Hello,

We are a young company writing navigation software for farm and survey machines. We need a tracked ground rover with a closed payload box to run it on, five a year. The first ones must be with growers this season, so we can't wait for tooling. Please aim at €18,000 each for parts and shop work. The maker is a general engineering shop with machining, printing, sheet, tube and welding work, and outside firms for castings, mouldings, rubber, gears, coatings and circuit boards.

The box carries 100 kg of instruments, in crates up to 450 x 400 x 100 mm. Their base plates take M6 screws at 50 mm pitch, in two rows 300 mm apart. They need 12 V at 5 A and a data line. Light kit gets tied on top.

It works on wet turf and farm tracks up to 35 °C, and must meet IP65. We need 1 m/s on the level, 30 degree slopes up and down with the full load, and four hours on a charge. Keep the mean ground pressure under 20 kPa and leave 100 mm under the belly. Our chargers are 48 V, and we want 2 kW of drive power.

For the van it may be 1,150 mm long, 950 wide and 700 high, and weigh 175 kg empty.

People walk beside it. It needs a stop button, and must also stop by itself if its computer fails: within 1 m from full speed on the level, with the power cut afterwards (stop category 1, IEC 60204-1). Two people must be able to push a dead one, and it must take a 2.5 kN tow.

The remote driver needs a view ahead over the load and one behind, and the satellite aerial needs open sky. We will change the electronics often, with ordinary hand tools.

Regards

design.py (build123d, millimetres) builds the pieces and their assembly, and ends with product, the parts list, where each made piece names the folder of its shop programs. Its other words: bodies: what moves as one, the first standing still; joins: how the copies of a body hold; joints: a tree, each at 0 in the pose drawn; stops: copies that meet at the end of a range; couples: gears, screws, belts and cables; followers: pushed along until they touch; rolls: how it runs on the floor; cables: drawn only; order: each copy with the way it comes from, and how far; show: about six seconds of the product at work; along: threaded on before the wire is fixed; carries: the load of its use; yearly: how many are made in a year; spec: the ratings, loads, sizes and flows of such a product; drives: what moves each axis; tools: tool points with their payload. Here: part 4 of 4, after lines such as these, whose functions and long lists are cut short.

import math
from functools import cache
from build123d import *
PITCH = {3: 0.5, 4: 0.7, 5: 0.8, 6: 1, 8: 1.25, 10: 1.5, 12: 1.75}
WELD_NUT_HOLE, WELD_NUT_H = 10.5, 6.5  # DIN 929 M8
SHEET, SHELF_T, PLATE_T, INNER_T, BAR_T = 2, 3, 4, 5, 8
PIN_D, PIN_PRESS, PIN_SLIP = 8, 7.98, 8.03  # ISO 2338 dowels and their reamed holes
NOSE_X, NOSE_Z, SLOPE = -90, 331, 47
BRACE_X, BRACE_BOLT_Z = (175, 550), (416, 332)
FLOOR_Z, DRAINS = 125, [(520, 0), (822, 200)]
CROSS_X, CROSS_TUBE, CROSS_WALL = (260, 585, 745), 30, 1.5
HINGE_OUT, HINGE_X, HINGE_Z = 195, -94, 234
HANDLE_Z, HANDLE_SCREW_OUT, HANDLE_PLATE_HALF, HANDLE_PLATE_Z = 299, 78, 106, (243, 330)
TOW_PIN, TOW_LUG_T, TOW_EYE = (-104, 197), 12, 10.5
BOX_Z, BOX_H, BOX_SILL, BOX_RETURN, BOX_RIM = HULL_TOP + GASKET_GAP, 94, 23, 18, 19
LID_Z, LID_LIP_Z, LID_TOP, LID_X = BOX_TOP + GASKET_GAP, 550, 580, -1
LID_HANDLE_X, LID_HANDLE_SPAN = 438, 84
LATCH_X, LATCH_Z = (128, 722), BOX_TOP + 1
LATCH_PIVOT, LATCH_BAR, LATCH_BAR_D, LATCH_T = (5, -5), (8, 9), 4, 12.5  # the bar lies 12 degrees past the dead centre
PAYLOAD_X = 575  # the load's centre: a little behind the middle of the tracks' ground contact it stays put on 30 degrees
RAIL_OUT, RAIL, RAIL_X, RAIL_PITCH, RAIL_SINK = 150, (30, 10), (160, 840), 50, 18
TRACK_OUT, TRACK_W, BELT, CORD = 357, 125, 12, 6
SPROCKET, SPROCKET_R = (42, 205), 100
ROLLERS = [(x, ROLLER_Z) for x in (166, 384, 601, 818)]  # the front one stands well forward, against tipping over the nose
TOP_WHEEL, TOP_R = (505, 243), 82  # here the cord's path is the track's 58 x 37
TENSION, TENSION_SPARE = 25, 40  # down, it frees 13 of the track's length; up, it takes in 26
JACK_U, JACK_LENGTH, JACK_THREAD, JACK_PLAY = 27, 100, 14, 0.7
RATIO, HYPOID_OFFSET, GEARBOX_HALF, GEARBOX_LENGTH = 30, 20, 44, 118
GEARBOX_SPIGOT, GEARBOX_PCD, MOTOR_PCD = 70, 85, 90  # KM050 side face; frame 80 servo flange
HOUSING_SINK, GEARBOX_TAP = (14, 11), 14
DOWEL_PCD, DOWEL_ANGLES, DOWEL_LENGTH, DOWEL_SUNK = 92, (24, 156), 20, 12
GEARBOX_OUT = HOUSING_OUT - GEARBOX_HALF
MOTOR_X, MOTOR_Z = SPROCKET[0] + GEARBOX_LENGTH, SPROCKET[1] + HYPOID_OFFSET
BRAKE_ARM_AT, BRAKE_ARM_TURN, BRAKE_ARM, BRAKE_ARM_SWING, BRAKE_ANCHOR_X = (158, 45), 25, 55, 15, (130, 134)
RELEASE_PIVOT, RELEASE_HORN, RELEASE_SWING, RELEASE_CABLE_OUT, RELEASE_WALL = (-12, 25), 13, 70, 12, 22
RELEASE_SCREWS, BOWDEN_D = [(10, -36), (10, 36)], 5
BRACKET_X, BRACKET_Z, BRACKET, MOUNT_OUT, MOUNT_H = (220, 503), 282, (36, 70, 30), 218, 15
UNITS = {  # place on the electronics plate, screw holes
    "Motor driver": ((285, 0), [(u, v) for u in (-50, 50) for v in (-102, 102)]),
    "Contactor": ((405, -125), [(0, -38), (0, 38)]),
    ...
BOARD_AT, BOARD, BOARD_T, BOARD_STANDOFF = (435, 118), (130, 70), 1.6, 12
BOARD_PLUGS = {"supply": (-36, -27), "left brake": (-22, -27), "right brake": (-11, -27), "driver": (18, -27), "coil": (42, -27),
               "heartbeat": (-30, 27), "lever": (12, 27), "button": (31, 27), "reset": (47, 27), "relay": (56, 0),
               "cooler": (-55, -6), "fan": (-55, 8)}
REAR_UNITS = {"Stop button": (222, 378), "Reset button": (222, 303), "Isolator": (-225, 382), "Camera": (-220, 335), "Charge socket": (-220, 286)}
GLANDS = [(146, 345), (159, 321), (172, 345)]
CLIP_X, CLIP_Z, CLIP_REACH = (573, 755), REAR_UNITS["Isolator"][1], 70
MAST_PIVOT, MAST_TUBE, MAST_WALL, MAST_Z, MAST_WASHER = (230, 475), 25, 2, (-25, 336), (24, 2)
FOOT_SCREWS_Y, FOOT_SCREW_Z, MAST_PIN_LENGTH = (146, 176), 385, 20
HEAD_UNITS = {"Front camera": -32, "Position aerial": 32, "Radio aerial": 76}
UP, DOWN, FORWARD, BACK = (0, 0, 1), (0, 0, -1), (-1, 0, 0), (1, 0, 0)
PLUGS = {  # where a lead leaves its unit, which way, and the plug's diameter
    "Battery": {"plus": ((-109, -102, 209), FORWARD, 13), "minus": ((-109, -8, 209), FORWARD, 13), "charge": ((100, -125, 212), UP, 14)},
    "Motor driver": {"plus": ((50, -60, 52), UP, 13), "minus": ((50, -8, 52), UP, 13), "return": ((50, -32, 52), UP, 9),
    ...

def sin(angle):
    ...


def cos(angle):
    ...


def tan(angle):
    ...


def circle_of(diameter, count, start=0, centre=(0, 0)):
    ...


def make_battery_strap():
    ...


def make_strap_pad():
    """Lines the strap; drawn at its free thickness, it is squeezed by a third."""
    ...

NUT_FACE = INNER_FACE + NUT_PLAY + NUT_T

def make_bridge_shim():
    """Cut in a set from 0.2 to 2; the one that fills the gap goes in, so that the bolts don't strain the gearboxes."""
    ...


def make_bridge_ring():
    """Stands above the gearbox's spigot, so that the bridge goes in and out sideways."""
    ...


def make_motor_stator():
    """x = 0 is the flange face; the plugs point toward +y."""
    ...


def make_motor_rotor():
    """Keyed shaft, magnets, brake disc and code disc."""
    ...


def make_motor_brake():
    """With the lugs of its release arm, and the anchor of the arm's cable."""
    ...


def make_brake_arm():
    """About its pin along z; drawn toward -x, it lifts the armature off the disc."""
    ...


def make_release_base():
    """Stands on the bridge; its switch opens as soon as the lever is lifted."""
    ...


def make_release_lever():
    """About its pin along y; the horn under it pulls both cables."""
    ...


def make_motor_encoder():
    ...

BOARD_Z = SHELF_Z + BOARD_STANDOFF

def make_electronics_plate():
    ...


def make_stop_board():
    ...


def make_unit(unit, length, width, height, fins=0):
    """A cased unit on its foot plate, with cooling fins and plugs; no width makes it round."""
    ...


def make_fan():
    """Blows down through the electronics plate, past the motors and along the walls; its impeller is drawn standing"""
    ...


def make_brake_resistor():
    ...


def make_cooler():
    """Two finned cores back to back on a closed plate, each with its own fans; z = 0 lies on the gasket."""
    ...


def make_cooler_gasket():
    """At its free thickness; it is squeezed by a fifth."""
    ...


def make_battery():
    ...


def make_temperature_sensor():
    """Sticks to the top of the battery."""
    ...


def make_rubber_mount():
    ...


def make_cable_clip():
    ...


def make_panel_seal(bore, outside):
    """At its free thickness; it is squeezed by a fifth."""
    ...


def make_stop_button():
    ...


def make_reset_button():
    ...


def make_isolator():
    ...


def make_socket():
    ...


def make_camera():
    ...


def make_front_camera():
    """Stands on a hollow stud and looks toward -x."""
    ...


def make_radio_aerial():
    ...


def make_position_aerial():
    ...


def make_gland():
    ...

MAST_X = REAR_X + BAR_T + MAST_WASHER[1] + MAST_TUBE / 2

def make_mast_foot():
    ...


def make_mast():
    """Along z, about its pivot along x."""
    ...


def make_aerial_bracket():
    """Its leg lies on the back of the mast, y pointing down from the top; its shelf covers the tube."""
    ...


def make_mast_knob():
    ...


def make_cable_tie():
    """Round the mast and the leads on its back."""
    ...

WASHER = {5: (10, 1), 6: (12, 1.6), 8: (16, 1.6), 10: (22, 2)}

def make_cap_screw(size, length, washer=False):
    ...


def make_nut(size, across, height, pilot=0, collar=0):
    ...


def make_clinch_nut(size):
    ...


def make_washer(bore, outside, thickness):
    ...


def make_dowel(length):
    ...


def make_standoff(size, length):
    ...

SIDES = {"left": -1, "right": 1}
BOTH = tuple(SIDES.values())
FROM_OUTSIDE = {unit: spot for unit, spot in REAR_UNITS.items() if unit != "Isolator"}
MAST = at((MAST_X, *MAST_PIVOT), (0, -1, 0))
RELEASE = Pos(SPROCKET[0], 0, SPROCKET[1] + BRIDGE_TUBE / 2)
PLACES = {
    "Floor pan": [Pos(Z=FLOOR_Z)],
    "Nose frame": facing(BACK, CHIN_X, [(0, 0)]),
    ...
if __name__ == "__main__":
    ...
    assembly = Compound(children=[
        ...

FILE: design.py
        *[place * make_bridge_shim() for place in PLACES["Bridge shim"]],  # Bridge shim
        *[place * make_bridge_ring() for place in PLACES["Bridge ring"]],  # Bridge ring
        *[place * make_cap_screw(8, 25) for place in PLACES["Bridge bolt"]],  # Bridge bolt
        *[place * make_motor_stator() for place in PLACES["Motor stator"]],  # Motor stator
        *[place * make_motor_rotor() for place in PLACES["Motor rotor"]],  # Motor rotor
        *[place * make_motor_brake() for place in PLACES["Motor brake"]],  # Motor brake
        *[place * make_brake_arm() for place in PLACES["Brake arm"]],  # Brake arm
        *[place * make_motor_encoder() for place in PLACES["Motor encoder"]],  # Motor encoder
        *[place * make_cap_screw(6, 20) for place in PLACES["Motor screw"]],  # Motor screw
        *[place * make_release_base() for place in PLACES["Release base"]],  # Release base
        *[place * make_release_lever() for place in PLACES["Release lever"]],  # Release lever
        *[place * make_cap_screw(6, 65) for place in PLACES["Release screw"]],  # Release screw
        *[place * make_nut(6, 10, 5.2, collar=1.8) for place in PLACES["Release nut"]],  # Release nut
        *[place * make_brake_resistor() for place in PLACES["Brake resistor"]],  # Brake resistor
        *[place * make_nut(5, 8, 4.7) for place in PLACES["Resistor nut"]],  # Resistor nut
        *[place * make_temperature_sensor() for place in PLACES["Temperature sensor"]],  # Temperature sensor
        *[place * make_battery() for place in PLACES["Battery"]],  # Battery
        *[place * make_battery_strap() for place in PLACES["Battery strap"]],  # Battery strap
        *[place * make_strap_pad() for place in PLACES["Strap pad"]],  # Strap pad
        *[place * make_cap_screw(8, 12) for place in PLACES["Strap bolt"]],  # Strap bolt
        *[place * make_cable_clip() for place in PLACES["Cable clip"]],  # Cable clip
        *[place * make_rubber_mount() for place in PLACES["Rubber mount"]],  # Rubber mount
        *[place * make_electronics_plate() for place in PLACES["Electronics plate"]],  # Electronics plate
        *[place * make_cap_screw(6, 10) for place in PLACES["Mount screw"]],  # Mount screw
        *[place * make_clinch_nut(4) for place in PLACES["Unit clinch nut"]],  # Unit clinch nut
        *[place * make_cap_screw(4, 10) for place in PLACES["Unit screw"]],  # Unit screw
        *[place * make_unit("Motor driver", 130, 190, 42, 9) for place in PLACES["Motor driver"]],  # Motor driver
        *[place * make_unit("Contactor", 58, 0, 58) for place in PLACES["Contactor"]],  # Contactor
        *[place * make_unit("Main fuse", 34, 94, 28) for place in PLACES["Main fuse"]],  # Main fuse
        *[place * make_unit("Fuse block", 78, 54, 30) for place in PLACES["Fuse block"]],  # Fuse block
        *[place * make_unit("Brake converter", 62, 62, 30, 6) for place in PLACES["Brake converter"]],  # Brake converter
        *[place * make_unit("Logic converter", 62, 62, 30, 6) for place in PLACES["Logic converter"]],  # Logic converter
        *[place * make_unit("Safety relay", 22.5, 114, 85) for place in PLACES["Safety relay"]],  # Safety relay
        *[place * make_fan() for place in PLACES["Fan"]],  # Fan
        *[place * make_unit("Computer", 118, 96, 48, 9) for place in PLACES["Computer"]],  # Computer
        *[place * make_unit("Position receiver", 48, 36, 16) for place in PLACES["Position receiver"]],  # Position receiver
        *[place * make_unit("Radio", 30, 48, 16) for place in PLACES["Radio"]],  # Radio
        *[place * make_unit("Inertial sensor", 34, 34, 18) for place in PLACES["Inertial sensor"]],  # Inertial sensor
        *[place * make_standoff(3, BOARD_STANDOFF) for place in PLACES["Board standoff"]],  # Board standoff
        *[place * make_stop_board() for place in PLACES["Stop board"]],  # Stop board
        *[place * make_cap_screw(3, 8) for place in PLACES["Board screw"]],  # Board screw
        *[place * make_panel_seal(22, 30) for place in PLACES["Panel seal"]],  # Panel seal
        *[place * make_stop_button() for place in PLACES["Stop button"]],  # Stop button
        *[place * make_reset_button() for place in PLACES["Reset button"]],  # Reset button
        *[place * make_isolator() for place in PLACES["Isolator"]],  # Isolator
        *[place * make_socket() for place in PLACES["Charge socket"]],  # Charge socket
        *[place * make_camera() for place in PLACES["Camera"]],  # Camera
        *[place * make_nut(22, 27, 5) for place in PLACES["Panel nut"]],  # Panel nut
        *[place * make_nut(22, 27, 5) for place in PLACES["Isolator nut"]],  # Isolator nut
        *[place * make_cooler_gasket() for place in PLACES["Cooler gasket"]],  # Cooler gasket
        *[place * make_cooler() for place in PLACES["Cooler"]],  # Cooler
        *[place * make_clinch_nut(5) for place in PLACES["Cooler clinch nut"]],  # Cooler clinch nut
        *[place * make_cap_screw(5, 12, True) for place in PLACES["Cooler screw"]],  # Cooler screw
        *[place * make_panel_seal(12, 17) for place in PLACES["Aerial seal"]],  # Aerial seal
        *[place * make_gland() for place in PLACES["Gland"]],  # Gland
        *[place * make_nut(12, 18, 6) for place in PLACES["Gland nut"]],  # Gland nut
        *[place * make_mast_foot() for place in PLACES["Mast foot"]],  # Mast foot
        *[place * make_clinch_nut(6) for place in PLACES["Aerial clinch nut"]],  # Aerial clinch nut
        *[place * make_cap_screw(6, 20, True) for place in PLACES["Aerial screw"]],  # Aerial screw
        *[place * make_dowel(MAST_PIN_LENGTH) for place in PLACES["Mast pin"]],  # Mast pin
        *[place * make_washer(8.4, *MAST_WASHER) for place in PLACES["Mast washer"]],  # Mast washer
        *[place * make_mast() for place in PLACES["Mast"]],  # Mast
        *[place * make_washer(8.4, *WASHER[8]) for place in PLACES["Knob washer"]],  # Knob washer
        *[place * make_mast_knob() for place in PLACES["Mast knob"]],  # Mast knob
        *[place * make_aerial_bracket() for place in PLACES["Aerial bracket"]],  # Aerial bracket
        *[place * make_cap_screw(5, 35) for place in PLACES["Head screw"]],  # Head screw
        *[place * make_nut(5, 8, 4.7, collar=1.5) for place in PLACES["Head nut"]],  # Head nut
        *[place * make_front_camera() for place in PLACES["Front camera"]],  # Front camera
        *[place * make_position_aerial() for place in PLACES["Position aerial"]],  # Position aerial
        *[place * make_radio_aerial() for place in PLACES["Radio aerial"]],  # Radio aerial
        *[place * make_nut(12, 18, 6) for place in PLACES["Aerial nut"]],  # Aerial nut
        *[place * make_cable_tie() for place in PLACES["Cable tie"]],  # Cable tie
    ])


# ---------------------------------------------------------------- the product

RED, BLACK, BRIGHT, ANODISED = "#d8321c paint", "black paint", "stainless steel", "#1c1c1e anodised"
STEEL, ALU_SHEET, ALU = "mild steel S235", "aluminium 5052-H32", "aluminium 6061-T6"


def copies(*pieces, side=0, where=lambda point: True):
    """The names of the copies of these pieces, on one side or on both."""
    return [f"{piece}-{k + 1}" for piece in pieces for k, place in enumerate(PLACES[piece])
            if side * place.position.Y >= 0 and where(place.position)]


def place_of(copy):
    piece, number = copy.rsplit("-", 1)
    return PLACES[piece][int(number) - 1]


def on_axle(spot):
    return lambda point: math.dist((point.X, point.Z), spot) < 1


def made(material, finish, *pieces, **more):
    return {piece: {"folder": piece.lower().replace(" ", "_"), "material": material, "finish": finish, **more} for piece in pieces}


def bought(name, *pieces, **more):
    return {piece: {"bought": name, **more} for piece in pieces}


def thread(size, start, end, male=False, pitch=None):
    start, end = ((0, 0, p) if isinstance(p, (int, float)) else p for p in (start, end))
    return {"male": male, "d": size, "pitch": pitch or PITCH[size], "from": start, "to": end}


def fine(size, start, end, male=True):
    return [thread(size, start, end, male, 1.5)]


def sems(size, length, *pieces, washer="bonded sealing washer"):
    """Socket cap screws with a captive washer, which takes up some of their length."""
    return bought(f"socket cap screw M{size} x {length}, A2, with captive {washer}", *pieces, material="stainless steel 304",
                  finish=BRIGHT, threads=[thread(size, 0, WASHER[size][1] - length, True)])


def unit(name, piece, grams, finish="black plastic", material="aluminium 6061-T6", **more):
    return bought(name, piece, grams=grams, finish=finish, material=material, **more)


GEARBOX = "hypoid gearbox 30:1, size 050, 25 mm hollow shaft, 130 Nm"
MOTOR = "brushless servo motor 48 V 1000 W 3000 rpm, frame 80, with 24 V spring brake 4 Nm, hand release and 1000-line encoder"
HINGE, TOGGLE, LATCH = "friction torque hinge 58 x 48, 1.1 Nm", "over-centre toggle latch with wire loop", "over-centre cam latch 40 x 70"
SHACKLE, FOAM = "tow shackle 10 mm with screw pin, 1 t", "self-adhesive soft closed-cell EPDM foam strip (15 kPa)"
RELEASE_LEVER = "ratchet hand-brake lever for two Bowden cables, with switch"
ROLLER_BEARING = "cylindrical roller bearing NJ 205, 25 x 52 x 15, 27 kN static"

PIECES = {
    **made(STEEL, BLACK, "Floor pan", "Nose frame", "Frame side", "Cross tube", "Cross plate", "Tow backing", "Battery tray", "Plate bracket",
           "Brace tube", "Brace plate", "Tow plate", "Tow lug", "Battery strap"),
    **made(STEEL, RED, "Left side panel", "Right side panel", "Left nose corner", "Right nose corner", "Corner plate", "Rear panel"),
    **made("structural steel S355", RED, "Inner plate", "Outer plate"),
    **made(ALU_SHEET, RED, "Front panel", "Hatch", "Left hatch cheek", "Right hatch cheek", "Service cover", "Handle plate", "Box floor",
           "Box side", "Box baffle", "Lid", "Deck plate", "Long lid angle", "Short lid angle", "Aerial bracket"),
    **made(ALU_SHEET, "aluminium", "Handle backing", "Electronics plate", "Bridge ring", "Bridge shim"),
    **made("aluminium 6063-T6", ANODISED, "Mast"),
    **made(ALU, ANODISED, "Payload rail", "Edge bar", "Cross web", "Top spacer", "Low spacer", "Bearing housing", "Axle cup", "Tension guide"),
    **made(ALU, "aluminium", "Roller sleeve", "Bridge tube", "Bridge flange"),
    **made("acetal (POM)", "black plastic", "Roller", "Top wheel", "Sprocket ring", "Sprocket rim"),
    **made("steel C45", "zinc steel", "Axle", "Top axle", "Drive shaft", "Sprocket hub"),
    **made("free-cutting steel 11SMnPb30", "zinc steel", "Top sleeve", "Top cap", "Sprocket bush"),
    **made(STEEL, "zinc steel", "Tension nut", "End washer", "Clamp ring", "Mast foot"),
    **made("stainless steel 303", BRIGHT, "Seal sleeve"),
    **made("FR4", "green", "Stop board"),
    # running gear and drives
    **unit("endless rubber track 125 x 37 x 58, aramid cord", "Track", 5800, "#2c2c2c rubber", "rubber NR"),
    **bought("BEARING 6204", "Wheel bearing inner ring", "Wheel bearing outer ring"),  # both sizes with two rubber seals
    **bought("BEARING 6205", "Drive bearing inner ring", "Drive bearing outer ring"),
    **unit(ROLLER_BEARING, "Roller bearing inner ring", 55, "steel", "bearing steel 100Cr6"),  # the housing is packed with grease
    **unit(ROLLER_BEARING, "Roller bearing outer ring", 85, "steel", "bearing steel 100Cr6"),
    **unit("corrugated tolerance ring 47 x 14, for a bore of 48.9", "Tolerance ring", 4, BRIGHT, "stainless spring steel 301"),
    **bought("radial lip seal 32 x 47 x 7", "Lip seal", material="rubber NBR", finish="black rubber"),
    **bought("circlip DIN 472 52 x 2", "Circlip", material="spring steel", finish="blackened steel", flexible=True),
    **bought("parallel key DIN 6885 A 8 x 7 x 50", "Key", material="steel C45"),
    **unit(GEARBOX, "Gearbox case", 2500, "#a9adb2 paint",
           threads=[thread(8, (u, v, s * GEARBOX_HALF), (u, v, s * (GEARBOX_HALF - GEARBOX_TAP)))
                    for u, v in circle_of(GEARBOX_PCD, 4) for s in BOTH]
           + [thread(6, (GEARBOX_LENGTH, y, z), (GEARBOX_LENGTH - 12, y, z)) for y, z in circle_of(MOTOR_PCD, 4, 45, (HYPOID_OFFSET, 0))]),
    **unit(GEARBOX, "Gearbox output", 1100, "steel", "case-hardening steel 16MnCr5"),
    **unit(GEARBOX, "Gearbox input", 500, "steel", "case-hardening steel 16MnCr5"),
    **unit(MOTOR, "Motor stator", 2200, BLACK),
    **unit(MOTOR, "Motor rotor", 900, "steel", "steel C45"),
    **unit(MOTOR, "Motor brake", 750, "steel", "steel C45"),
    **unit(MOTOR, "Brake arm", 20, "zinc steel", "steel C45"),
    **unit(MOTOR, "Motor encoder", 120),
    **unit(RELEASE_LEVER, "Release base", 190, "zinc steel", STEEL),
    **unit(RELEASE_LEVER, "Release lever", 110, "#e0b018 plastic", STEEL),
    # fittings
    **unit(HINGE, "Hinge leaf", 45, BLACK, "zinc"),
    **unit(HINGE, "Hinge foot", 35, BLACK, "zinc"),
    **bought(TOGGLE, "Toggle base", "Toggle lever", "Toggle loop", material="stainless steel 304", finish=BRIGHT),
    **bought("hooked catch plate for toggle latch", "Toggle catch", material="stainless steel 304", finish=BRIGHT),
    **bought(LATCH, "Latch base", "Latch lever", material="PA6-GF30", finish="black plastic"),
    **bought("keeper with finger loop for cam latch", "Latch keeper", material="PA6-GF30", finish="black plastic"),
    **bought("bridge handle 180, M6 inserts", "Front handle", material="PA6-GF30", finish="black plastic",
             threads=[thread(6, (s * HANDLE_SCREW_OUT, 0, 0), (s * HANDLE_SCREW_OUT, 0, 11)) for s in BOTH]),
    **bought("bow handle 84, M5", "Lid handle", material=ALU, finish=BLACK,
             threads=[thread(5, (s * LID_HANDLE_SPAN / 2, 0, 0), (s * LID_HANDLE_SPAN / 2, 0, 12)) for s in BOTH]),
    **bought("lashing eye 74 x 26", "Lashing eye", material="zinc", finish=BLACK),
    **bought(SHACKLE, "Shackle", material="stainless steel 316", finish=BRIGHT, threads=[thread(10, -7, -15.5)]),
    **bought(SHACKLE, "Shackle pin", material="stainless steel 316", finish=BRIGHT, threads=[thread(10, -22.5, -35, True)]),
    **bought(FOAM, "Hatch gasket", "Box gasket", "Lid gasket", "Strap pad", material="foam", finish="black foam"),
    **unit("membrane breather vent M12x1.5, IP67", "Breather", 5, material="PA6", threads=fine(12, 0, -10)),
    **unit("one-way drain plug M12x1.5, IP66", "Drain", 5, material="PA6", threads=fine(12, 0, -10)),
    **unit("star knob 32 with stud M8 x 35", "Mast knob", 30, material="stainless steel 304", threads=[thread(8, 0, -35, True)]),
    **bought("friction washer DIN 9021 8.4 x 24 x 2, polyamide", "Mast washer", material="PA6", finish="black plastic"),
    # electrics
    **unit("lithium-ion battery 48 V 60 Ah with protection board (BMS, 120 A peak), thermistor, fused charge port and two handles", "Battery",
           19000, "#1f5fbf plastic"),
    **unit("dual brushless motor driver 48 V, 2 x 60 A, with 24 V logic supply, CAN, encoder inputs, quick stop, two-channel safe torque off, "
           "two 1.5 A brake outputs and 25 A braking chopper", "Motor driver", 1100, "aluminium"),
    **unit("aluminium-cased braking resistor 3 ohm 500 W", "Brake resistor", 1000, "aluminium"),
    **unit("contactor 48 V 150 A, coil 24 V 4 W, with mirror contact and timed precharge relay", "Contactor", 420, material="PBT-GF30 V0"),
    **unit("two-channel safety relay 24 V, PL e, monitored reset, one instant and two 1 s off-delayed contacts, on a rail foot", "Safety relay",
           260, "#e0b018 plastic", "PA6-GF30 V0"),
    **unit("fan 80 x 25, 24 V 2 W, 70 m3/h", "Fan", 80, material="PBT-GF30 V0"),
    **unit("air-to-air heat exchanger 8 W/K with inside and outside fans, 24 V 18 W, with thermostat, IP66", "Cooler", 1900, ANODISED),
    **unit("fuse holder with 80 A 58 V fuse", "Main fuse", 120, material="PBT-GF30 V0"),
    **unit("fuse block 58 V with minus bus, two 10 A fuses", "Fuse block", 150, material="PBT-GF30 V0"),
    **unit("DC-DC converter 48 V to 24 V 5 A, current-limited", "Brake converter", 250, "aluminium"),
    **unit("DC-DC converter 48 V to 12 V 10 A, two current-limited outputs", "Logic converter", 250, "aluminium"),
    **unit("fanless computer 12 V 15 W with CAN, USB and Ethernet", "Computer", 650, ANODISED),
    **unit("GNSS RTK receiver, USB 5 V", "Position receiver", 45, "#c8c8c8 plastic"),
    **unit("telemetry and remote radio 2.4 GHz, USB 5 V", "Radio", 35),
    **unit("inertial sensor, USB 5 V", "Inertial sensor", 30, "#e07818 paint"),
    **unit("self-adhesive temperature sensor, USB 5 V", "Temperature sensor", 10),
    **unit("emergency stop button 22 mm, latching, two normally closed contacts, 24 V 3 A, IP65", "Stop button", 60, "#c01818 plastic",
           "PA6-GF30 V0", threads=fine(22, 0, -12)),
    **unit("flush push button 22 mm, normally open, 24 V 3 A, IP65", "Reset button", 35, "#1f5fbf plastic", "PA6-GF30 V0",
           threads=fine(22, 0, -12)),
    **unit("battery isolator switch 48 V 150 A, IP65", "Isolator", 160, material="PA6-GF30 V0", threads=fine(22, -SHEET, 12)),
    **unit("charge socket 58 V 20 A with cap, IP67", "Charge socket", 40, material="PA6-GF30 V0", threads=fine(22, 0, -20)),
    **unit("payload socket 12 V 5 A and data, with cap, IP67", "Payload socket", 40, material="PA6-GF30 V0", threads=fine(22, 0, -20)),
    **unit("panel camera, USB 5 V, IP67", "Camera", 80, ANODISED, threads=fine(22, 0, -12)),
    **unit("wide-angle camera on a hollow stud, USB 5 V, IP67", "Front camera", 70, ANODISED, threads=fine(12, 0, -12)),
    **unit("bulkhead whip antenna 2.4 GHz", "Radio aerial", 30, material="ABS", threads=fine(12, 0, -12)),
    **unit("GNSS helical antenna 34 x 55, stud mount", "Position aerial", 40, "white plastic", "ASA", threads=fine(12, 0, -12)),
    **bought("flat sealing ring 22 x 30 x 1", "Panel seal", "Socket seal", material="rubber EPDM", finish="black rubber"),
    **bought("flat sealing ring 12 x 17 x 1", "Aerial seal", "Breather seal", "Drain seal", material="rubber EPDM", finish="black rubber"),
    **bought("flange gasket of the heat exchanger, 300 x 140 x 1", "Cooler gasket", material="rubber EPDM", finish="black rubber"),
    **bought("GLAND M12", "Gland"),
    **bought("lock nut M22x1.5", "Panel nut", "Isolator nut", "Payload socket nut", material="PA6-GF30", finish="black plastic",
             threads=fine(22, 0, 5, False)),
    **bought("ISO4035 M12x1.5", "Aerial nut", "Breather nut", "Gland nut"),
    **bought("castellated lock nut M12x1.5", "Drain nut", material="PA6-GF30", finish="black plastic", threads=fine(12, 0, 6, False)),
    **unit("anti-vibration mount 20 x 15, M6 male and female", "Rubber mount", 14, "black rubber", "rubber NR",
           threads=[thread(6, 0, -10, True), thread(6, MOUNT_H, MOUNT_H - 8)]),
    **bought(f"self-adhesive cable clip 34 x {CLIP_REACH}", "Cable clip", material="PA6", finish="black plastic"),
    **bought("cable tie 4.8 x 160, weatherproof", "Cable tie", material="PA6", finish="black plastic", flexible=True),
    # fasteners
    **bought("weld nut DIN 929 M8", "Side nut", "Nose nut", "Tray nut", "Brace nut", material=STEEL, finish=BLACK,
             threads=[thread(8, -0.9, WELD_NUT_H)]),
    **bought("CLINCH M4", "Panel clinch nut", "Chin clinch nut", "Door clinch nut", "Unit clinch nut", "Latch clinch nut", "Keeper clinch nut"),
    **bought("CLINCH M5", "Lid clinch nut", "Cooler clinch nut"),
    **bought("STUD M5x12", "Resistor stud"),
    **bought("CLINCH M6", "Pan clinch nut", "Bracket clinch nut", "Aerial clinch nut"),
    **bought("STANDOFF M6x12", "Hatch standoff"),
    **bought(f"STANDOFF M3x{BOARD_STANDOFF}", "Board standoff"),
    **bought("blind rivet nut M6 with sealing head 13 x 2", "Rivet nut", material="cold-heading steel C10C", finish="zinc steel", set=True,
             threads=[thread(6, -4, -14)]),
    **sems(5, 12, "Lid handle screw", "Cooler screw"),
    **sems(6, 12, "Hatch screw", "Rear screw"),
    **sems(6, 16, "Handle screw"),
    **sems(6, 20, "Web screw", "Box screw", "Aerial screw"),
    **sems(8, 16, "Hull bolt"),
    **sems(8, 20, "Frame bolt", "Guide bolt"),
    **sems(10, 25, "Inner axle bolt", "Outer axle bolt", washer="conical lock washer"),
    **sems(8, 20, "Housing bolt", washer="conical lock washer"),
    **sems(10, 30, "Spacer screw", washer="conical lock washer"),
    **bought("ISO4762 M3x8", "Board screw"),
    **bought("ISO4762 M4x10", "Unit screw"),
    **bought("ISO4762 M5x35", "Head screw", finish=BRIGHT),
    **bought("ISO4762 M6x10", "Mount screw"),
    **bought("ISO4762 M6x20", "Motor screw"),
    **bought("ISO4762 M6x65", "Release screw"),
    **bought("ISO4762 M8x12", "Strap bolt"),
    **bought("ISO4762 M8x16", "Tow bolt", finish=BRIGHT),
    **bought("ISO4762 M8x25", "Bridge bolt"),
    **bought("ISO4762 M8x45", "Gearbox bolt"),
    **bought("ISO4762 M8x65", "Sprocket bolt", finish="blackened steel"),
    **bought(f"socket cap screw M6 x {JACK_LENGTH}, threaded to the head, A2", "Jack screw", material="stainless steel 304", finish=BRIGHT,
             threads=[thread(6, 0, -JACK_LENGTH, True)]),
    **bought("ISO4762 M10x25", "End bolt", finish="blackened steel"),
    **bought("ISO4762 M12x110", "Top bolt", finish="blackened steel"),
    **bought("ISO7040 M6", "Jack nut", "Release nut", finish=BRIGHT),
    **bought("ISO7040 M5", "Head nut", finish=BRIGHT),
    **bought("ISO4032 M5", "Resistor nut"),
    **bought("DIN137 M6", "Jack washer", finish=BRIGHT),
    **bought("ISO7089 M8", "Knob washer", finish=BRIGHT),
    **bought(f"ISO2338 {PIN_D}x{DOWEL_LENGTH}", "Housing dowel"),
    **bought(f"ISO2338 {PIN_D}x{MAST_PIN_LENGTH}", "Mast pin", finish=BRIGHT),
    **bought("ISO7380 M4x8", "Panel screw", finish=BRIGHT),
    **bought("ISO7380 M4x8", "Leaf screw", "Foot screw", finish="blackened steel"),
    **bought("ISO7380 M4x10", "Latch screw", "Keeper screw", finish=BRIGHT),
    **bought("ISO7380 M5x12", "Eye screw", finish=BRIGHT),
    **bought("ISO7380 M6x12", "Bar screw", finish="blackened steel"),
    **bought("ISO7380 M6x16", "Plate screw", finish="blackened steel"),
    **bought("ISO7380 M6x16", "Bright plate screw", "Small plate screw", finish=BRIGHT),
    **bought("ISO7380 M6x25", "Long plate screw", finish="blackened steel"),
    **bought("ISO7380 M8x16", "Brace bolt", finish=BRIGHT),
    **bought("ISO10642 M8x20", "Rail screw"),
    **bought("RIVET 4x3.5", "Toggle rivet", finish=BRIGHT),
    **bought("RIVET 4x4", "Backing rivet", "Catch rivet", finish=BRIGHT),
}

# Bodies and joints

BODIES = {"hull": ["Floor pan-1"]}
JOINTS, STOPS, COUPLES, FOLLOWERS, DRIVES = [], [], [], [], []


def joint(name, kind, on, members, point, axis, **more):
    BODIES[name] = members
    JOINTS.append({"name": name, "type": kind, "on": on, "moves": name, "at": point, "axis": axis, **more})


ACROSS = (0, -1, 0)  # a positive turn about it drives forward, and opens the hatch
for hand, s in SIDES.items():
    def one(piece):
        return copies(piece, side=s)[0]

    def wheel(name, on, piece, spot):
        members = copies(piece, "Wheel bearing outer ring", "Tolerance ring", side=s, where=on_axle(spot))
        joint(name, "hinge", on, members, (spot[0], s * TRACK_OUT, spot[1]), ACROSS)
        COUPLES.append({"follows": name, "drive": drive, "between": [members[0], one("Sprocket ring")], "belt": one("Track")})

    drive, rotor, tensioner = f"{hand} sprocket", f"{hand} rotor", f"{hand} tensioner"
    joint(drive, "hinge", "hull",
          copies("Drive shaft", "Key", "Drive bearing inner ring", "Roller bearing inner ring", "Seal sleeve", "Sprocket hub", "Sprocket ring",
                 "Sprocket rim", "Sprocket bush", "Clamp ring", "Sprocket bolt", "End washer", "End bolt", "Gearbox output", side=s),
          (SPROCKET[0], s * TRACK_OUT, SPROCKET[1]), ACROSS)
    joint(rotor, "hinge", "hull", copies("Motor rotor", "Gearbox input", side=s), (MOTOR_X, s * GEARBOX_OUT, MOTOR_Z), BACK)
    COUPLES.append({"follows": rotor, "drive": drive, "ratio": RATIO, "between": [one("Gearbox input"), one("Gearbox output")], "unit": True})
    # 3.2 Nm x 30 x 0.9 at 100 rpm, which is 1.1 m/s; the driver holds the peak to the gearbox's rating
    DRIVES.append({"joint": drive, "by": [one("Motor stator"), one("Motor rotor")], "rated": 86, "peak": 130, "speed": 600, "brake": True})
    for k, spot in enumerate(ROLLERS):
        wheel(f"{hand} roller {k + 1}" if k < 3 else f"{hand} rear idler", "hull", "Roller", spot)
    # The jack lifts the wheel 40 further as the track beds in; the track is drawn stiff and new, so the range ends at 0
    joint(tensioner, "slide", "hull",
          copies("Tension nut", "Top axle", "Top sleeve", "Top cap", "Top bolt", "Wheel bearing inner ring", side=s, where=on_axle(TOP_WHEEL)),
          (TOP_WHEEL[0], s * NUT_FACE, TOP_WHEEL[1]), UP, range=[-TENSION, 0])
    wheel(f"{hand} top wheel", tensioner, "Top wheel", TOP_WHEEL)
    joint(f"{hand} jack", "hinge", "hull", copies("Jack screw", "Jack nut", side=s), place_of(one("Jack screw")).position, UP,
          range=[0, 360 * TENSION / PITCH[6]], holds_by=[one("Jack nut"), one("Jack washer")])
    COUPLES.append({"follows": tensioner, "drive": f"{hand} jack", "ratio": -PITCH[6] / 360, "between": [one("Tension nut"), one("Jack screw")]})
    STOPS.append({"joint": tensioner, "at": -TENSION, "between": [one("Tension nut"), one("Tension guide")]})
    STOPS.append({"joint": tensioner, "at": 0, "between": [one("Top wheel"), one("Track")]})
    arm = place_of(one("Brake arm"))
    joint(f"{hand} brake arm", "hinge", "hull", [one("Brake arm")], arm.position, Plane(arm).z_dir, range=[0, BRAKE_ARM_SWING])
    COUPLES.append({"follows": f"{hand} brake arm", "drive": "brake release", "ratio": BRAKE_ARM_SWING / RELEASE_SWING, "cable": True})
    # The gaskets' push holds each latch shut past centre; a lifted toggle lever slides its loop along the hatch, off the hook
    joint(f"{hand} toggle", "hinge", "hatch", [one("Toggle lever")], place_of(one("Toggle lever")).position, (0, 1, 0),
          range=[0, 100], holds_by=[one("Toggle lever"), one("Toggle base")])
    joint(f"{hand} loop", "hinge", f"{hand} toggle", [one("Toggle loop")], place_of(one("Toggle loop")).position, (0, 1, 0),
          range=[-130, 0])
    FOLLOWERS.append({"joint": f"{hand} loop", "between": [one("Toggle loop"), "Hatch-1"], "toward": 1})
    STOPS.append({"joint": f"{hand} toggle", "at": 0, "between": [one("Toggle lever"), one("Toggle base")]})
    for end, lever, keeper in zip(("front", "rear"), copies("Latch lever", side=s), copies("Latch keeper", side=s)):
        joint(f"{hand} {end} latch", "hinge", "hull", [lever], (place_of(lever) * Pos(0, *LATCH_PIVOT[::-1])).position, (-s, 0, 0),
              range=[0, 90], holds_by=[lever, keeper])

TOGGLES_OPEN = {f"{hand} toggle": 100 for hand in SIDES}
LATCHES_OPEN = {f"{hand} {end} latch": 70 for hand in SIDES for end in ("front", "rear")}
joint("hatch", "hinge", "hull",
      copies("Front panel", "Hatch", "Left hatch cheek", "Right hatch cheek", "Service cover", "Hatch standoff", "Hatch screw", "Breather",
             "Breather seal", "Breather nut", "Handle plate", "Front handle", "Handle backing", "Backing rivet", "Handle screw", "Hinge leaf",
             "Door clinch nut", "Leaf screw", "Toggle base", "Toggle rivet"),
      (HINGE_X, 0, HINGE_Z), ACROSS, range=[0, 90], after=TOGGLES_OPEN, holds_by=["Hinge leaf-1", "Hinge foot-1"])
STOPS.append({"joint": "hatch", "at": 90, "between": ["Hinge leaf-1", "Hinge foot-1"]})

joint("lid", "slide", "hull",
      copies("Lid", "Long lid angle", "Short lid angle", "Deck plate", "Lid handle", "Lid handle screw", "Lashing eye", "Eye screw",
             "Lid clinch nut", "Latch keeper", "Keeper screw", "Keeper clinch nut"),
      (LID_HANDLE_X, 0, LID_Z), UP, range=[0, 250], after=LATCHES_OPEN, comes_out=True, holds_by="hand")
joint("shackle", "hinge", "hull", copies("Shackle", "Shackle pin"), (TOW_PIN[0], 0, TOW_PIN[1]), ACROSS, slack=True)
# Reached through the hatch; lifted, it opens both brakes without power, so that the rover can be pushed or towed
joint("brake release", "hinge", "hull", copies("Release lever"), place_of("Release lever-1").position, (0, 1, 0), range=[0, RELEASE_SWING],
      holds_by=["Release lever-1", "Release base-1"])
joint("mast", "hinge", "hull", copies("Mast", "Aerial bracket", "Head screw", "Head nut", *HEAD_UNITS, "Aerial nut", "Cable tie"),
      MAST.position, FORWARD, range=[0, 90], holds_by=["Mast-1", "Mast washer-1"])
STOPS += [{"joint": "mast", "at": angle, "between": ["Mast-1", "Mast pin-1"]} for angle in (0, 90)]

# Joins. The tub is welded in a jig that holds the two drive holes in line, and all its outer seams are welded tight (MIG); so are
# the bridge and the tow lug. Other seams are stitch welds closed with sealant (TIG on aluminium). Weld nuts are projection-welded.
# Clinch fasteners are pressed into bare metal: their seats are masked, or their threads plugged where they go in before the coat.
# Rivets that pass a wall are set in sealant. Screws without a lock washer or nylon nut are set in medium threadlocker, which also
# seals those that pass a wall. The bearing housings are clamped to bare metal, on anaerobic flange sealant.
# Hull panels, corner plates and handle plates lie on non-setting sealant and come off again; sealant is listed as glue


def joined(how, pieces, holder, per_side=False):
    """Each copy of the pieces to the nearest copy of the holder."""
    def nearest(copy):
        point = place_of(copy).position
        near = copies(holder, side=math.copysign(1, point.Y)) if per_side else copies(holder)
        return min(near, key=lambda other: (place_of(other).position - point).length)

    return [[copy, nearest(copy), how] for copy in copies(*pieces)]


JOINS = [
    *joined("weld", ["Frame side", "Nose frame", "Cross tube", "Tow backing"], "Floor pan"),
    *joined("weld", ["Frame side", "Nose nut"], "Nose frame"),
    *joined("weld", ["Side nut", "Plate bracket", "Cross plate", "Brace plate"], "Frame side", True),
    *joined("weld", ["Frame side"], "Tow backing"),
    *joined("weld", ["Cross plate"], "Cross tube"),
    *joined("weld", ["Tray nut"], "Battery tray"),
    *[["Battery tray-1", tube, "weld"] for tube in copies("Cross tube")[1:]],
    *joined("weld", ["Brace plate", "Brace nut"], "Brace tube"),
    *joined("weld", ["Tow lug"], "Tow plate"),
    *joined("weld", ["Bridge flange"], "Bridge tube"),
    *joined("weld", ["Box side", "Box baffle"], "Box floor"),
    *joined("weld", ["Box side"], "Box baffle"),
    *joined("weld", ["Long lid angle", "Short lid angle"], "Lid"),
    *joined("weld", ["Left hatch cheek", "Right hatch cheek"], "Hatch"),
    *joined("press", ["Panel clinch nut"], "Frame side", True),
    *joined("press", ["Chin clinch nut", "Pan clinch nut", "Resistor stud"], "Floor pan"),
    *joined("press", ["Bracket clinch nut"], "Plate bracket"),
    *joined("press", ["Door clinch nut", "Hatch standoff"], "Front panel"),
    *joined("press", ["Lid clinch nut", "Keeper clinch nut"], "Lid"),
    *joined("press", ["Latch clinch nut"], "Box side", True),
    *joined("press", ["Unit clinch nut", "Board standoff"], "Electronics plate"),
    *joined("press", ["Aerial clinch nut", "Cooler clinch nut"], "Rear panel"),
    *joined("press", ["Mast pin"], "Mast foot"),
    *joined("press", ["Lip seal", "Housing dowel"], "Bearing housing"),
    *joined("press", ["Drive bearing inner ring", "Roller bearing inner ring"], "Drive shaft", True),
    *joined("press", ["Wheel bearing outer ring"], "Tolerance ring"),
    *[[ring, wheel, "press"] for s in BOTH for spot in (*ROLLERS, TOP_WHEEL)
      for ring in copies("Tolerance ring", side=s, where=on_axle(spot)) for wheel in copies("Roller", "Top wheel", side=s, where=on_axle(spot))],
    *joined("stake", ["Rivet nut"], "Nose frame"),
    *joined("tie", ["Cable tie"], "Mast"),
    *joined("glue", ["Bearing housing"], "Frame side", True),
    *joined("glue", ["Left side panel", "Right side panel", "Left nose corner", "Right nose corner", "Corner plate"], "Frame side", True),
    *joined("glue", ["Handle backing", "Handle plate"], "Front panel"),
    *[["Rear panel-1", copy, "glue"] for copy in copies("Frame side", "Floor pan")],
    *joined("glue", ["Hatch gasket", "Box gasket"], "Nose frame"),
    ["Lid gasket-1", "Box side-1", "glue"],
    *joined("glue", ["Deck plate"], "Lid"),
    *joined("glue", ["Strap pad"], "Battery strap"),
    *joined("glue", ["Cable clip"], "Frame side", True),
    *joined("glue", ["Temperature sensor"], "Battery"),
]

# Supply and wiring
#   48 V, 60 A (100 A peak): battery plus, 80 A fuse, isolator, contactor, motor driver, battery minus; 16 mm2. The contactor's own
#     relay switches its precharge resistor in ahead of the main contact, and out with it.
#   48 V, 20 A: the driver's chopper to the braking resistor, above 56 V; it takes a descent or a stop when the battery is full or cut off.
#   48 V, 10 A each, ahead of the contactor: fuse block to the two converters. Charge socket to the battery's fused port.
#   24 V, 5 A: brake converter to the stop board (4 A fuse), and from there to the safety relay (0.1 A), the driver's logic (0.2 A),
#     the fan (0.1 A) and the cooler (0.8 A).
#   Stop: each of the safety relay's two channels runs through a contact of the stop button and one of the board's watchdog relay, which
#     drops without the computer's heartbeat or with the release lever lifted. The instant contact starts the driver's quick stop,
#     1.5 m/s2; after 1 s one delayed contact cuts the contactor's coil (0.2 A), the other both brakes (0.5 A each), and each a
#     safe-torque-off input. Only the reset button restarts it, and only if the contactor's mirror contact shows it open.
#   Steep descents: while the inertial sensor reads the nose more than 20 degrees down, or gives no reading, the computer holds the
#     speed to 0.2 m/s and its ramps to 0.4 m/s2, either way, so that neither the quick stop nor the brakes pitch the rover over its nose.
#   Brakes: the driver switches each one's minus. It opens them once the motors hold torque, and closes them at rest or on a fault.
#   12 V, 10 A: logic converter to the computer (1.5 A) and the payload socket (5 A), which also has Ethernet from the computer;
#     its plug is pulled through the hatch before the box is lifted.
#   5 V by USB from the computer: position receiver, radio, inertial sensor, temperature sensor, front and rear camera.
#   Each motor: three phases (6 mm2, 25 A, 40 A peak) and an encoder lead from the driver. The driver takes its commands and reports
#     a stop by CAN, and drops them at each stop.
#   Heat: 220 W at mean power. The fan sweeps the walls (10 W/K) and the cooler adds 8 W/K, so the air inside rises 12 K.
#     From 50 degrees C on the battery the computer lowers the speed; at 55 it halts the rover on its brakes to cool.
#   On the stop board, plugs of unlike pin-out differ in series or pin count, so that no lead fits a socket where it does harm.
#   Leads with two or more cores are drawn as one sheath.


def plug(piece, name, k=0):
    if piece == "Stop board":
        return Vector(*BOARD_AT, BOARD_Z + BOARD_T) + Vector(*BOARD_PLUGS[name], 2)
    return (PLACES[piece][k] * Pos(*PLUGS[piece][name][0])).position


def lead(diameter, colour, start, end, *corners, body="hull", bend=3.4):
    """A cable in straight runs from plug to plug. A corner gives the coordinates that change; bend is its radius, in diameters."""
    points = [start]
    for corner in corners:
        last = dict(zip("xyz", points[-1]))
        points.append(Vector(*(last | corner).values()))
    points.append(end)
    ways = [(b - a).normalized() for a, b in zip(points, points[1:])]
    through = [(start, ways[0])]
    for corner, before, after in zip(points[1:], ways, ways[1:]):
        reach = bend * diameter * tan(before.get_angle(after) / 2)
        through += [(corner - before * reach, before), (corner + after * reach, after)]
    through.append((end, ways[-1]))
    return {"d": diameter, "finish": f"{colour} rubber",
            "through": [[body, [round(v, 1) for v in point], [round(v, 3) for v in way]] for point, way in through]}


def over(point, **more):
    return {"x": point.X, "y": point.Y, **more}


def arch(diameter, colour, start, end, height, *corners):
    """Up from one plug, across at this height, and down to the other."""
    return lead(diameter, colour, start, end, {"z": height}, *corners, over(end))


def to_rear(diameter, colour, start, end, y, z, *corners, detour=()):
    """Up from a plug, through the clips on the frame side, and on to the rear wall."""
    return lead(diameter, colour, start, end, {"z": z}, *detour, {"x": 535, "y": y}, *corners)


def to_mast(diameter, start, unit, y, z, *detour):
    """Through the clips and a gland, in a free bow past the pivot, and up the back of the mast."""
    k, end, back = list(HEAD_UNITS).index(unit), plug(unit, "lead"), MAST_X + MAST_TUBE / 2 + 4
    (gland_y, gland_z), (pivot_y, pivot_z), lane = GLANDS[k], MAST_PIVOT, MAST_PIVOT[1] + 5 * (k - 1)
    bow = back + 4 * k
    fixed = to_rear(diameter, "black", start, Vector(bow, gland_y, FOOT_SCREW_Z - 15), y, z, {"x": 774 + 6 * k}, {"z": gland_z},
                    {"x": 814 + 5 * k, "y": 190}, {"y": gland_y}, {"x": bow}, detour=detour)
    carried = lead(diameter, "black", Vector(bow, pivot_y - 10, lane - 27), end, {"y": pivot_y - 40}, {"x": back, "y": pivot_y - 90, "z": lane},
                   {"y": pivot_y - 195}, {"y": pivot_y - 255, "z": end.Z}, {"y": pivot_y - 275}, {"x": end.X, "y": pivot_y - 305}, body="mast")
    return fixed | {"through": fixed["through"] + carried["through"]}


def bowden(hand, k):
    """From the horn of the release lever to the arm of a brake."""
    start = (place_of("Release lever-1") * Pos(3, SIDES[hand] * RELEASE_CABLE_OUT, -RELEASE_HORN)).position
    end = (PLACES["Brake arm"][k] * Pos(-2.5, BRAKE_ARM)).position
    sheath = [(RELEASE * Pos(RELEASE_WALL - 4)).position.X, MOTOR_X + BRAKE_ANCHOR_X[1]]
    cable = lead(BOWDEN_D, "black", Vector(sheath[0], start.Y, start.Z), Vector(sheath[1], end.Y, end.Z), {"x": 92},
                 {"x": 150, "y": end.Y, "z": end.Z}, bend=8)
    ends = [[body, [round(v, 1) for v in point], BACK] for body, point in (("brake release", start), (f"{hand} brake arm", end))]
    return cable | {"through": [ends[0], *cable["through"], ends[1]]}


def motor_leads(hand, k):
    power, coil, data = plug("Motor stator", "power", k), plug("Motor brake", "coil", k), plug("Motor encoder", "data", k)
    s, start = SIDES[hand], plug("Stop board", f"{hand} brake")
    return [lead(9, "orange", plug("Motor driver", f"{hand} motor"), power, {"x": 165}, {"z": MOTOR_Z}, {"x": power.X}),
            lead(5, "grey", plug("Motor driver", f"{hand} encoder"), data, {"x": 180}, {"z": MOTOR_Z - 25}, {"x": data.X - 40},
                 {"x": data.X, "y": s * 60, "z": MOTOR_Z}),
            lead(4, "black", start, coil, {"z": 346 - 4 * s}, {"x": 438, "y": 162 + 4 * s}, {"x": 548 - 5 * s}, {"z": 262 + 6 * s},
                 {"x": 420, "y": s * 30}, {"x": coil.X + 18, "y": s * 60}, {"x": coil.X, "y": s * 90, "z": MOTOR_Z}),
            bowden(hand, k)]


PAYLOAD_PINS = [plug("Payload socket", "lead") + Vector(u, 0, 0) for u in (-3, 3)]
CABLES = [
    lead(8, "red", plug("Battery", "plus"), plug("Main fuse", "in"), over(plug("Main fuse", "in"))),
    to_rear(8, "red", plug("Main fuse", "out"), plug("Isolator", "in"), plug("Isolator", "in").Y, CLIP_Z),
    lead(8, "red", plug("Isolator", "out"), plug("Contactor", "in"), {"x": 560}, {"x": 480, "z": 400}, {"x": 405}, over(plug("Contactor", "in"))),
    arch(8, "red", plug("Contactor", "out"), plug("Motor driver", "plus"), 398),
    lead(8, "black", plug("Battery", "minus"), plug("Motor driver", "minus"), {"x": 530}, {"x": 450, "z": 384}, over(plug("Motor driver", "minus"))),
    arch(4, "red", plug("Contactor", "tap"), plug("Fuse block", "plus"), 386),
    arch(4, "black", plug("Motor driver", "return"), plug("Fuse block", "minus"), 368),
    arch(5, "black", plug("Fuse block", "brake"), plug("Brake converter", "in"), 376),
    arch(5, "black", plug("Fuse block", "logic"), plug("Logic converter", "in"), 410),
    lead(6, "black", plug("Charge socket", "lead"), plug("Battery", "charge"), {"x": 778}, {"y": -176, "z": 345}, {"z": 404},
         over(plug("Battery", "charge"))),
    lead(6, "white", plug("Motor driver", "resistor"), plug("Brake resistor", "lead"), {"x": 175}, {"z": 175}, {"x": 300},
         {"x": 345, "z": plug("Brake resistor", "lead").Z}),
    arch(4, "black", plug("Brake converter", "out"), plug("Stop board", "supply"), 420),
    arch(5, "black", plug("Stop board", "coil"), plug("Contactor", "coil"), 400, {"x": 490, "y": 20}, {"x": 465, "y": -60}),
    arch(7, "yellow", plug("Stop board", "relay"), plug("Safety relay", "harness"), 420),
    arch(6, "yellow", plug("Stop board", "driver"), plug("Motor driver", "safety"), 386),
    to_rear(5, "yellow", plug("Stop board", "button"), plug("Stop button", "loop"), *REAR_UNITS["Stop button"]),
    lead(3, "blue", plug("Stop board", "reset"), plug("Reset button", "loop"), {"z": 360}, {"x": 515, "y": 245},
         {"x": 550, "y": 264, "z": CLIP_Z - 11}, {"x": 798}, {"z": REAR_UNITS["Reset button"][1]}, {"y": REAR_UNITS["Reset button"][0]}),
    lead(3, "yellow", plug("Stop board", "lever"), plug("Release base", "switch"), {"z": 404}, {"x": 380, "y": 112}, {"x": 140},
         {"x": 70, "y": 60, "z": 300}, over(plug("Release base", "switch"))),
    to_rear(4, "black", plug("Stop board", "cooler"), plug("Cooler", "lead"), 213, CLIP_Z - 11, {"x": 770}, {"x": 800, "y": 195},
            {"x": plug("Cooler", "lead").X, "z": plug("Cooler", "lead").Z}),
    arch(3, "black", plug("Stop board", "fan"), plug("Fan", "lead"), 346),
    arch(3, "grey", plug("Stop board", "heartbeat"), plug("Computer", "heartbeat"), 372),
    arch(5, "black", plug("Logic converter", "out"), plug("Computer", "supply"), 378),
    lead(5, "black", plug("Logic converter", "payload"), PAYLOAD_PINS[0], {"z": 372}, {"x": PAYLOAD_PINS[0].X}, {"y": -40, "z": 330},
         {"y": 100}, over(PAYLOAD_PINS[0], z=372)),
    lead(4, "grey", plug("Computer", "payload"), PAYLOAD_PINS[1], {"z": 385}, {"x": 215}, {"x": 150, "z": 350}, over(PAYLOAD_PINS[1])),
    arch(4, "grey", plug("Computer", "can"), plug("Motor driver", "can"), 374),
    arch(3, "grey", plug("Computer", "inertial"), plug("Inertial sensor", "data"), 380),
    arch(3, "grey", plug("Computer", "temperature"), plug("Temperature sensor", "data"), 400),
    arch(3, "grey", plug("Computer", "position"), plug("Position receiver", "data"), 372),
    arch(3, "grey", plug("Computer", "radio"), plug("Radio", "data"), 410),
    to_rear(4, "grey", plug("Computer", "camera"), plug("Camera", "data"), 213, CLIP_Z + 12, {"x": 775}, {"x": 808, "y": 185, "z": 405},
            {"y": -182}, {"z": REAR_UNITS["Camera"][1]}, {"y": REAR_UNITS["Camera"][0]}),
    to_mast(4, plug("Computer", "front camera"), "Front camera", 234, CLIP_Z - 1),
    to_mast(3, plug("Position receiver", "aerial"), "Position aerial", 244, CLIP_Z + 4),
    to_mast(3, plug("Radio", "aerial"), "Radio aerial", 254, CLIP_Z + 8, {"y": 130}),
    *[cable for k, hand in enumerate(SIDES) for cable in motor_leads(hand, k)],
]

# Order of assembly

OUT_OF_HULL = [(60, 0, 0), (0, 0, 320)]  # clear of the nose, then up ahead of the front brace
UP_SLOPE, OFF_SLOPE = (cos(SLOPE), 0, sin(SLOPE)), (-sin(SLOPE), 0, cos(SLOPE))


def put(names, way=None, travel=40):
    return [{"put": names, **({"from": way, "travel": travel} if way else {})}]


def fit(*pieces, travel=30, sign=1, **which):
    """Each copy comes in along its own z, as a screw or a nut does."""
    steps = {}
    for copy in copies(*pieces, **which):
        way = tuple(round(sign * v, 4) + 0 for v in Plane(place_of(copy)).z_dir)
        steps.setdefault(way, []).append(copy)
    return [{"put": names, "from": way, "travel": travel} for way, names in steps.items()]


def lowered(piece, travel, shift, **which):
    """Each copy comes down through the open top, so far along x from its place, and goes in along its own z."""
    return [{"put": step["put"], "path": [[travel * v for v in step["from"]], *[(shift, 0, 0)] * bool(shift), (0, 0, 320)]}
            for step in fit(piece, **which)]


def sideways(*pieces, travel=40, **which):
    return [step for s in BOTH for step in put(copies(*pieces, side=s, **which), (0, s, 0), travel) if step["put"]]


def group(name, steps, **way):
    return [{"group": name, "steps": steps}, {"put": [f"@{name}"], **way}]


def sliding(way, travel):
    return {"from": way, "travel": travel}


def drive_steps(hand, s):
    """Gearbox and housing go in between the braces, and the motor after them."""
    out, inside = (0, s, 0), (0, -s, 0)
    shaft = [*put(copies("Drive shaft", side=s)), *put(copies("Drive bearing inner ring", "Drive bearing outer ring", side=s), inside, 110),
             *put(copies("Roller bearing inner ring", "Roller bearing outer ring", side=s), out, 100)]
    return group(f"{hand} drive", [
        *put(copies("Bearing housing", side=s)), *fit("Housing dowel", side=s), *group(f"{hand} shaft", shaft, **sliding(inside, 160)),
        *put(copies("Circlip", side=s), inside, 100), *put(copies("Seal sleeve", side=s), out, 80), *put(copies("Lip seal", side=s), out, 80),
        *fit("Key", side=s), *put(copies("Gearbox case", "Gearbox output", "Gearbox input", side=s), inside, 100),
        *fit("Gearbox bolt", side=s, travel=60)], path=[(0, -170 * s, 0), (0, 0, 20), (270, 0, 0), (0, 0, 300)])


def wheel_steps(hand, s, k, spot):
    here, out = {"side": s, "where": on_axle(spot)}, (0, s, 0)
    rings = list(zip(copies("Wheel bearing inner ring", **here), copies("Wheel bearing outer ring", **here)))
    liners = copies("Tolerance ring", **here)
    return group(f"{hand} wheel {k + 1}", [
        *put(copies("Roller", "Top wheel", **here)), *put(liners[:1], (0, -s, 0)), *put(rings[0], (0, -s, 0)),
        *put(copies("Roller sleeve", "Top sleeve", **here), out, 80), *put(liners[1:], out), *put(rings[1], out)], **sliding(out, 110))


ORDER = [
    # welded frame
    *put(copies("Floor pan")), *fit("Chin clinch nut", "Pan clinch nut", travel=5), *fit("Resistor stud", sign=-1), *fit("Tow backing"),
    *[step for k, x in enumerate(CROSS_X) for step in group(
        f"cross member {k + 1}", put([f"Cross tube-{k + 1}"]) + sideways("Cross plate", where=lambda p: abs(p.X - x) < 1), **sliding(UP, 60))],
    *group("tray", put(copies("Battery tray")) + fit("Tray nut"), **sliding(UP, 60)),
    *[step for hand, s in SIDES.items() for step in group(f"{hand} frame side", [
        *put(copies("Frame side", side=s)), *fit("Side nut", "Panel clinch nut", side=s), *put(copies("Plate bracket", side=s), (0, -s, 0)),
        *fit("Bracket clinch nut", side=s)], **sliding((0, s, 0), 80))],
    *[step for k, x in enumerate(BRACE_X) for step in group(f"brace {k + 1}", [
        *put([f"Brace tube-{k + 1}"]), *sideways("Brace plate", where=lambda p: abs(p.X - x) < 1),
        *fit("Brace nut", where=lambda p: abs(p.X - x) < 1)], **sliding(UP, 130))],
    *group("nose", put(copies("Nose frame")) + fit("Nose nut"), **sliding(UP, 200)),
    *fit("Rivet nut"), *fit("Drain seal"), *fit("Drain"), *lowered("Drain nut", 100, -40),
    # inner track frames and drives
    *sideways("Inner plate"), *fit("Frame bolt"), *fit("Cross web", "Top spacer", "Low spacer", "Axle"),
    *lowered("Web screw", 100, 35), *fit("Inner axle bolt", travel=90), *fit("Spacer screw", travel=90, where=lambda p: p.Z < FLOOR_Z),
    *lowered("Spacer screw", 55, 0, where=lambda p: p.Z > FLOOR_Z),
    *[step for hand, s in SIDES.items() for step in group(
        f"{hand} guide", [*put(copies("Tension guide", side=s)), *put(copies("Tension nut", side=s), (0, -s, 0)),
                          *put(copies("Jack washer", side=s), (0, -s, 0)), *put(copies("Jack nut", side=s), (0, -s, 0)),
                          *fit("Jack screw", side=s, travel=JACK_LENGTH + 5)], **sliding((0, s, 0), 40))],
    *lowered("Guide bolt", 100, -35),
    *[step for hand, s in SIDES.items() for step in drive_steps(hand, s)], *fit("Housing bolt"),
    *[{"put": copies("Bridge ring", side=s), "path": [(0, -20 * s, 0), *OUT_OF_HULL]} for s in BOTH],
    *group("bridge", put(copies("Bridge tube")) + sideways("Bridge flange"), path=OUT_OF_HULL),
    {"put": copies("Bridge shim"), "path": OUT_OF_HULL},
    *[{"put": [bolt], "path": [(0, -45 * s, 0), *([(0, 0, 45)] if place_of(bolt).position.X < 0 else []), *OUT_OF_HULL]}
      for s in BOTH for bolt in copies("Bridge bolt", side=s)],
    *[{"put": copies("Motor stator", "Motor rotor", "Motor brake", "Brake arm", "Motor encoder", side=s),
       "path": [(70, 0, 0), (0, -45 * s, 0), (0, 0, 300)]} for s in BOTH],
    *lowered("Motor screw", 230, 0), *put(copies("Release base", "Release lever"), UP, 50), *fit("Release screw", travel=70),
    *lowered("Release nut", 20, 60),
    # electrics
    *fit("Brake resistor", travel=330), *fit("Resistor nut"), *fit("Cable clip"), *fit("Battery", travel=300),
    *[step for k in (1, 2) for step in group(f"strap {k}", put([f"Battery strap-{k}"]) + put([f"Strap pad-{k}"], DOWN, 210), **sliding(UP, 300))],
    *fit("Strap bolt"), *fit("Temperature sensor"), *fit("Rubber mount"),
    *group("electronics", [*put(copies("Electronics plate")), *fit("Unit clinch nut"), *fit("Board standoff", sign=-1), *fit(*UNITS),
                           *fit("Unit screw"), *fit("Stop board"), *fit("Board screw")], **sliding(UP, 150)),
    *fit("Mount screw"),
    # hull panels
    *[{"put": copies("Left side panel", "Right side panel", side=s), "path": [(0, 3 * s, 0), (0, 0, 5), (0, 40 * s, 0)]} for s in BOTH],
    *sideways("Left nose corner", "Right nose corner"), *sideways("Corner plate"),
    *group("rear wall", [*put(copies("Rear panel")), *fit("Aerial clinch nut", "Cooler clinch nut"),
                         *fit("Panel seal", "Aerial seal", "Cooler gasket"), *fit(*FROM_OUTSIDE, "Cooler", travel=60), *fit("Cooler screw"),
                         *fit("Isolator", sign=-1, travel=50), *fit("Gland"), *fit("Panel nut", "Isolator nut", "Gland nut", travel=50)],
           **sliding(BACK, 100)),
    *fit("Hull bolt", "Brace bolt", "Panel screw", "Rear screw"),
    # wheels, sprockets, tracks and outer plates
    *fit("Top axle"),
    *[step for hand, s in SIDES.items() for k, spot in enumerate((*ROLLERS, TOP_WHEEL)) for step in wheel_steps(hand, s, k, spot)],
    *fit("Axle cup", "Top cap"), *fit("Outer axle bolt"), *fit("Top bolt", travel=120),
    *sideways("Sprocket hub", travel=70), *sideways("Sprocket rim", travel=80, where=lambda p: abs(p.Y) < TRACK_OUT),
    *sideways("Sprocket ring", travel=60),
    # With the tensioner down and the rear idler at the front of its slot the track has 60 of slack, and its lugs need 53 to pass
    # the flanges. The idler is then drawn back until its pilot drops into the inner plate. The track is drawn stiff
    {"put": copies("Track"), "in_place": "wound"},
    *sideways("Sprocket rim", where=lambda p: abs(p.Y) > TRACK_OUT), *fit("Sprocket bush", travel=60), *sideways("Clamp ring"),
    *fit("Sprocket bolt", travel=70), *fit("End washer"), *fit("End bolt"),
    *[step for hand, s in SIDES.items() for step in group(f"{hand} outer plate", [
        *put(copies("Outer plate", side=s)), *put(copies("Edge bar", side=s), (0, -s, 0)), *fit("Bar screw", side=s)], **sliding((0, s, 0), 40))],
    *fit("Long plate screw", "Plate screw", "Bright plate screw", "Small plate screw"),
    # tow mount and hatch
    *group("tow mount", put(copies("Tow plate")) + put(copies("Tow lug"), FORWARD), **sliding(FORWARD, 50)), *fit("Tow bolt"),
    *put(copies("Shackle"), FORWARD), *fit("Shackle pin"),
    *put(copies("Hatch gasket"), FORWARD), *fit("Toggle catch"), *fit("Catch rivet"),
    *group("door", [*put(copies("Front panel")), *fit("Door clinch nut", travel=5), *fit("Hatch standoff", sign=-1, travel=15),
                    *fit("Breather seal"), *fit("Breather"), *fit("Breather nut"), *fit("Handle backing"), *fit("Backing rivet"),
                    *fit("Handle plate"), *fit("Front handle"), *fit("Handle screw"),
                    *group("cover", put(copies("Hatch")) + fit("Left hatch cheek", "Right hatch cheek"), **sliding(OFF_SLOPE, 40)),
                    *fit("Service cover"), *fit("Hatch screw")], **sliding(OFF_SLOPE, 60)),
    *[{"put": copies("Toggle base", "Toggle lever", "Toggle loop", side=s), "path": [Vector(UP_SLOPE) * 7, Vector(OFF_SLOPE) * 30]} for s in BOTH],
    *fit("Toggle rivet"),
    *[step for s in BOTH for step in fit("Hinge leaf", "Hinge foot", side=s)], *fit("Leaf screw", "Foot screw"),
    # box and lid
    *fit("Box gasket"),
    *group("box", [*put(copies("Box floor")), *put(copies("Box baffle"), UP, 100), *sideways("Box side"), *fit("Latch clinch nut", travel=5),
                   *fit("Socket seal"), *fit("Payload socket"), *fit("Payload socket nut")], **sliding(UP, 60)),
    *fit("Box screw"), {"put": copies("Payload rail"), "path": [(0, 0, 20), (-20, 0, 0), (0, 0, 80)]}, *fit("Rail screw"), *fit("Lid gasket"),
    *group("lid", [*put(copies("Lid")), *fit("Keeper clinch nut", travel=50), *fit("Long lid angle"), *fit("Short lid angle"),
                   *fit("Lid clinch nut", travel=5), *fit("Deck plate"), *fit("Lid handle", "Lashing eye"), *fit("Lid handle screw", "Eye screw"),
                   *fit("Latch keeper"), *fit("Keeper screw")], **sliding(UP, 90)),
    *[step for s in BOTH for x in LATCH_X for step in fit("Latch base", "Latch lever", side=s, where=lambda p: abs(p.X - x) < 1)],
    *fit("Latch screw"),
    # mast
    *group("mast foot", put(copies("Mast foot")) + fit("Mast pin"), **sliding(BACK, 40)), *fit("Aerial screw"), *fit("Mast washer"),
    *group("mast", [*put(copies("Mast")), *put(copies("Aerial bracket"), BACK), *fit("Head screw", travel=40), *fit("Head nut"),
                    *fit(*HEAD_UNITS), *fit("Aerial nut"), {"put": copies("Cable tie"), "in_place": "tied"}], **sliding(BACK, 50)),
    *fit("Knob washer"), *fit("Mast knob", travel=40),
]


def driving(distance):
    turn = round(math.degrees(distance / (SPROCKET_R + CORD)))
    return {"roll": distance, **{f"{hand} sprocket": turn for hand in SIDES}}


product = {
    "name": "Tracked ground rover with payload box",
    "yearly": 5,
    "pieces": PIECES,
    "bodies": BODIES,
    "joins": JOINS,
    "joints": JOINTS,
    "stops": STOPS,
    "couples": COUPLES,
    "followers": FOLLOWERS,
    "drives": DRIVES,
    "rolls": {"along": FORWARD, "wheels": []},
    "tools": [{"on": "Box floor-1", "at": (PAYLOAD_X, 0, BOX_Z + SHEET + RAIL[1]), "payload_kg": 100}],
    "carries": [{"on": copies("Payload rail"), "newtons": 1000}],
    "cables": CABLES,
    "order": ORDER,
    "show": [
        {"move": {"mast": 90}, "seconds": 0.8},
        {"move": driving(700), "seconds": 1.8},
        {"move": LATCHES_OPEN | TOGGLES_OPEN, "seconds": 0.5},
        {"move": {"lid": 220, "hatch": 85}, "seconds": 1},
        {"move": {"brake release": RELEASE_SWING}, "seconds": 0.4},
        {"move": {"brake release": 0}, "seconds": 0.3},
        {"move": {"lid": 0, "hatch": 0}, "seconds": 1},
        {"move": dict.fromkeys(LATCHES_OPEN | TOGGLES_OPEN, 0), "seconds": 0.5},
        {"move": driving(0), "seconds": 1.8},
    ],
    "spec": {"grams": 145000, "volts": 48, "watts": 2000, "ip": 65, "run_hours": 4,
             "loads": [{"on": "Tow lug-1", "newtons": 2500, "way": FORWARD}, {"joint": "left sprocket", "newton_metres": 130}]},
}
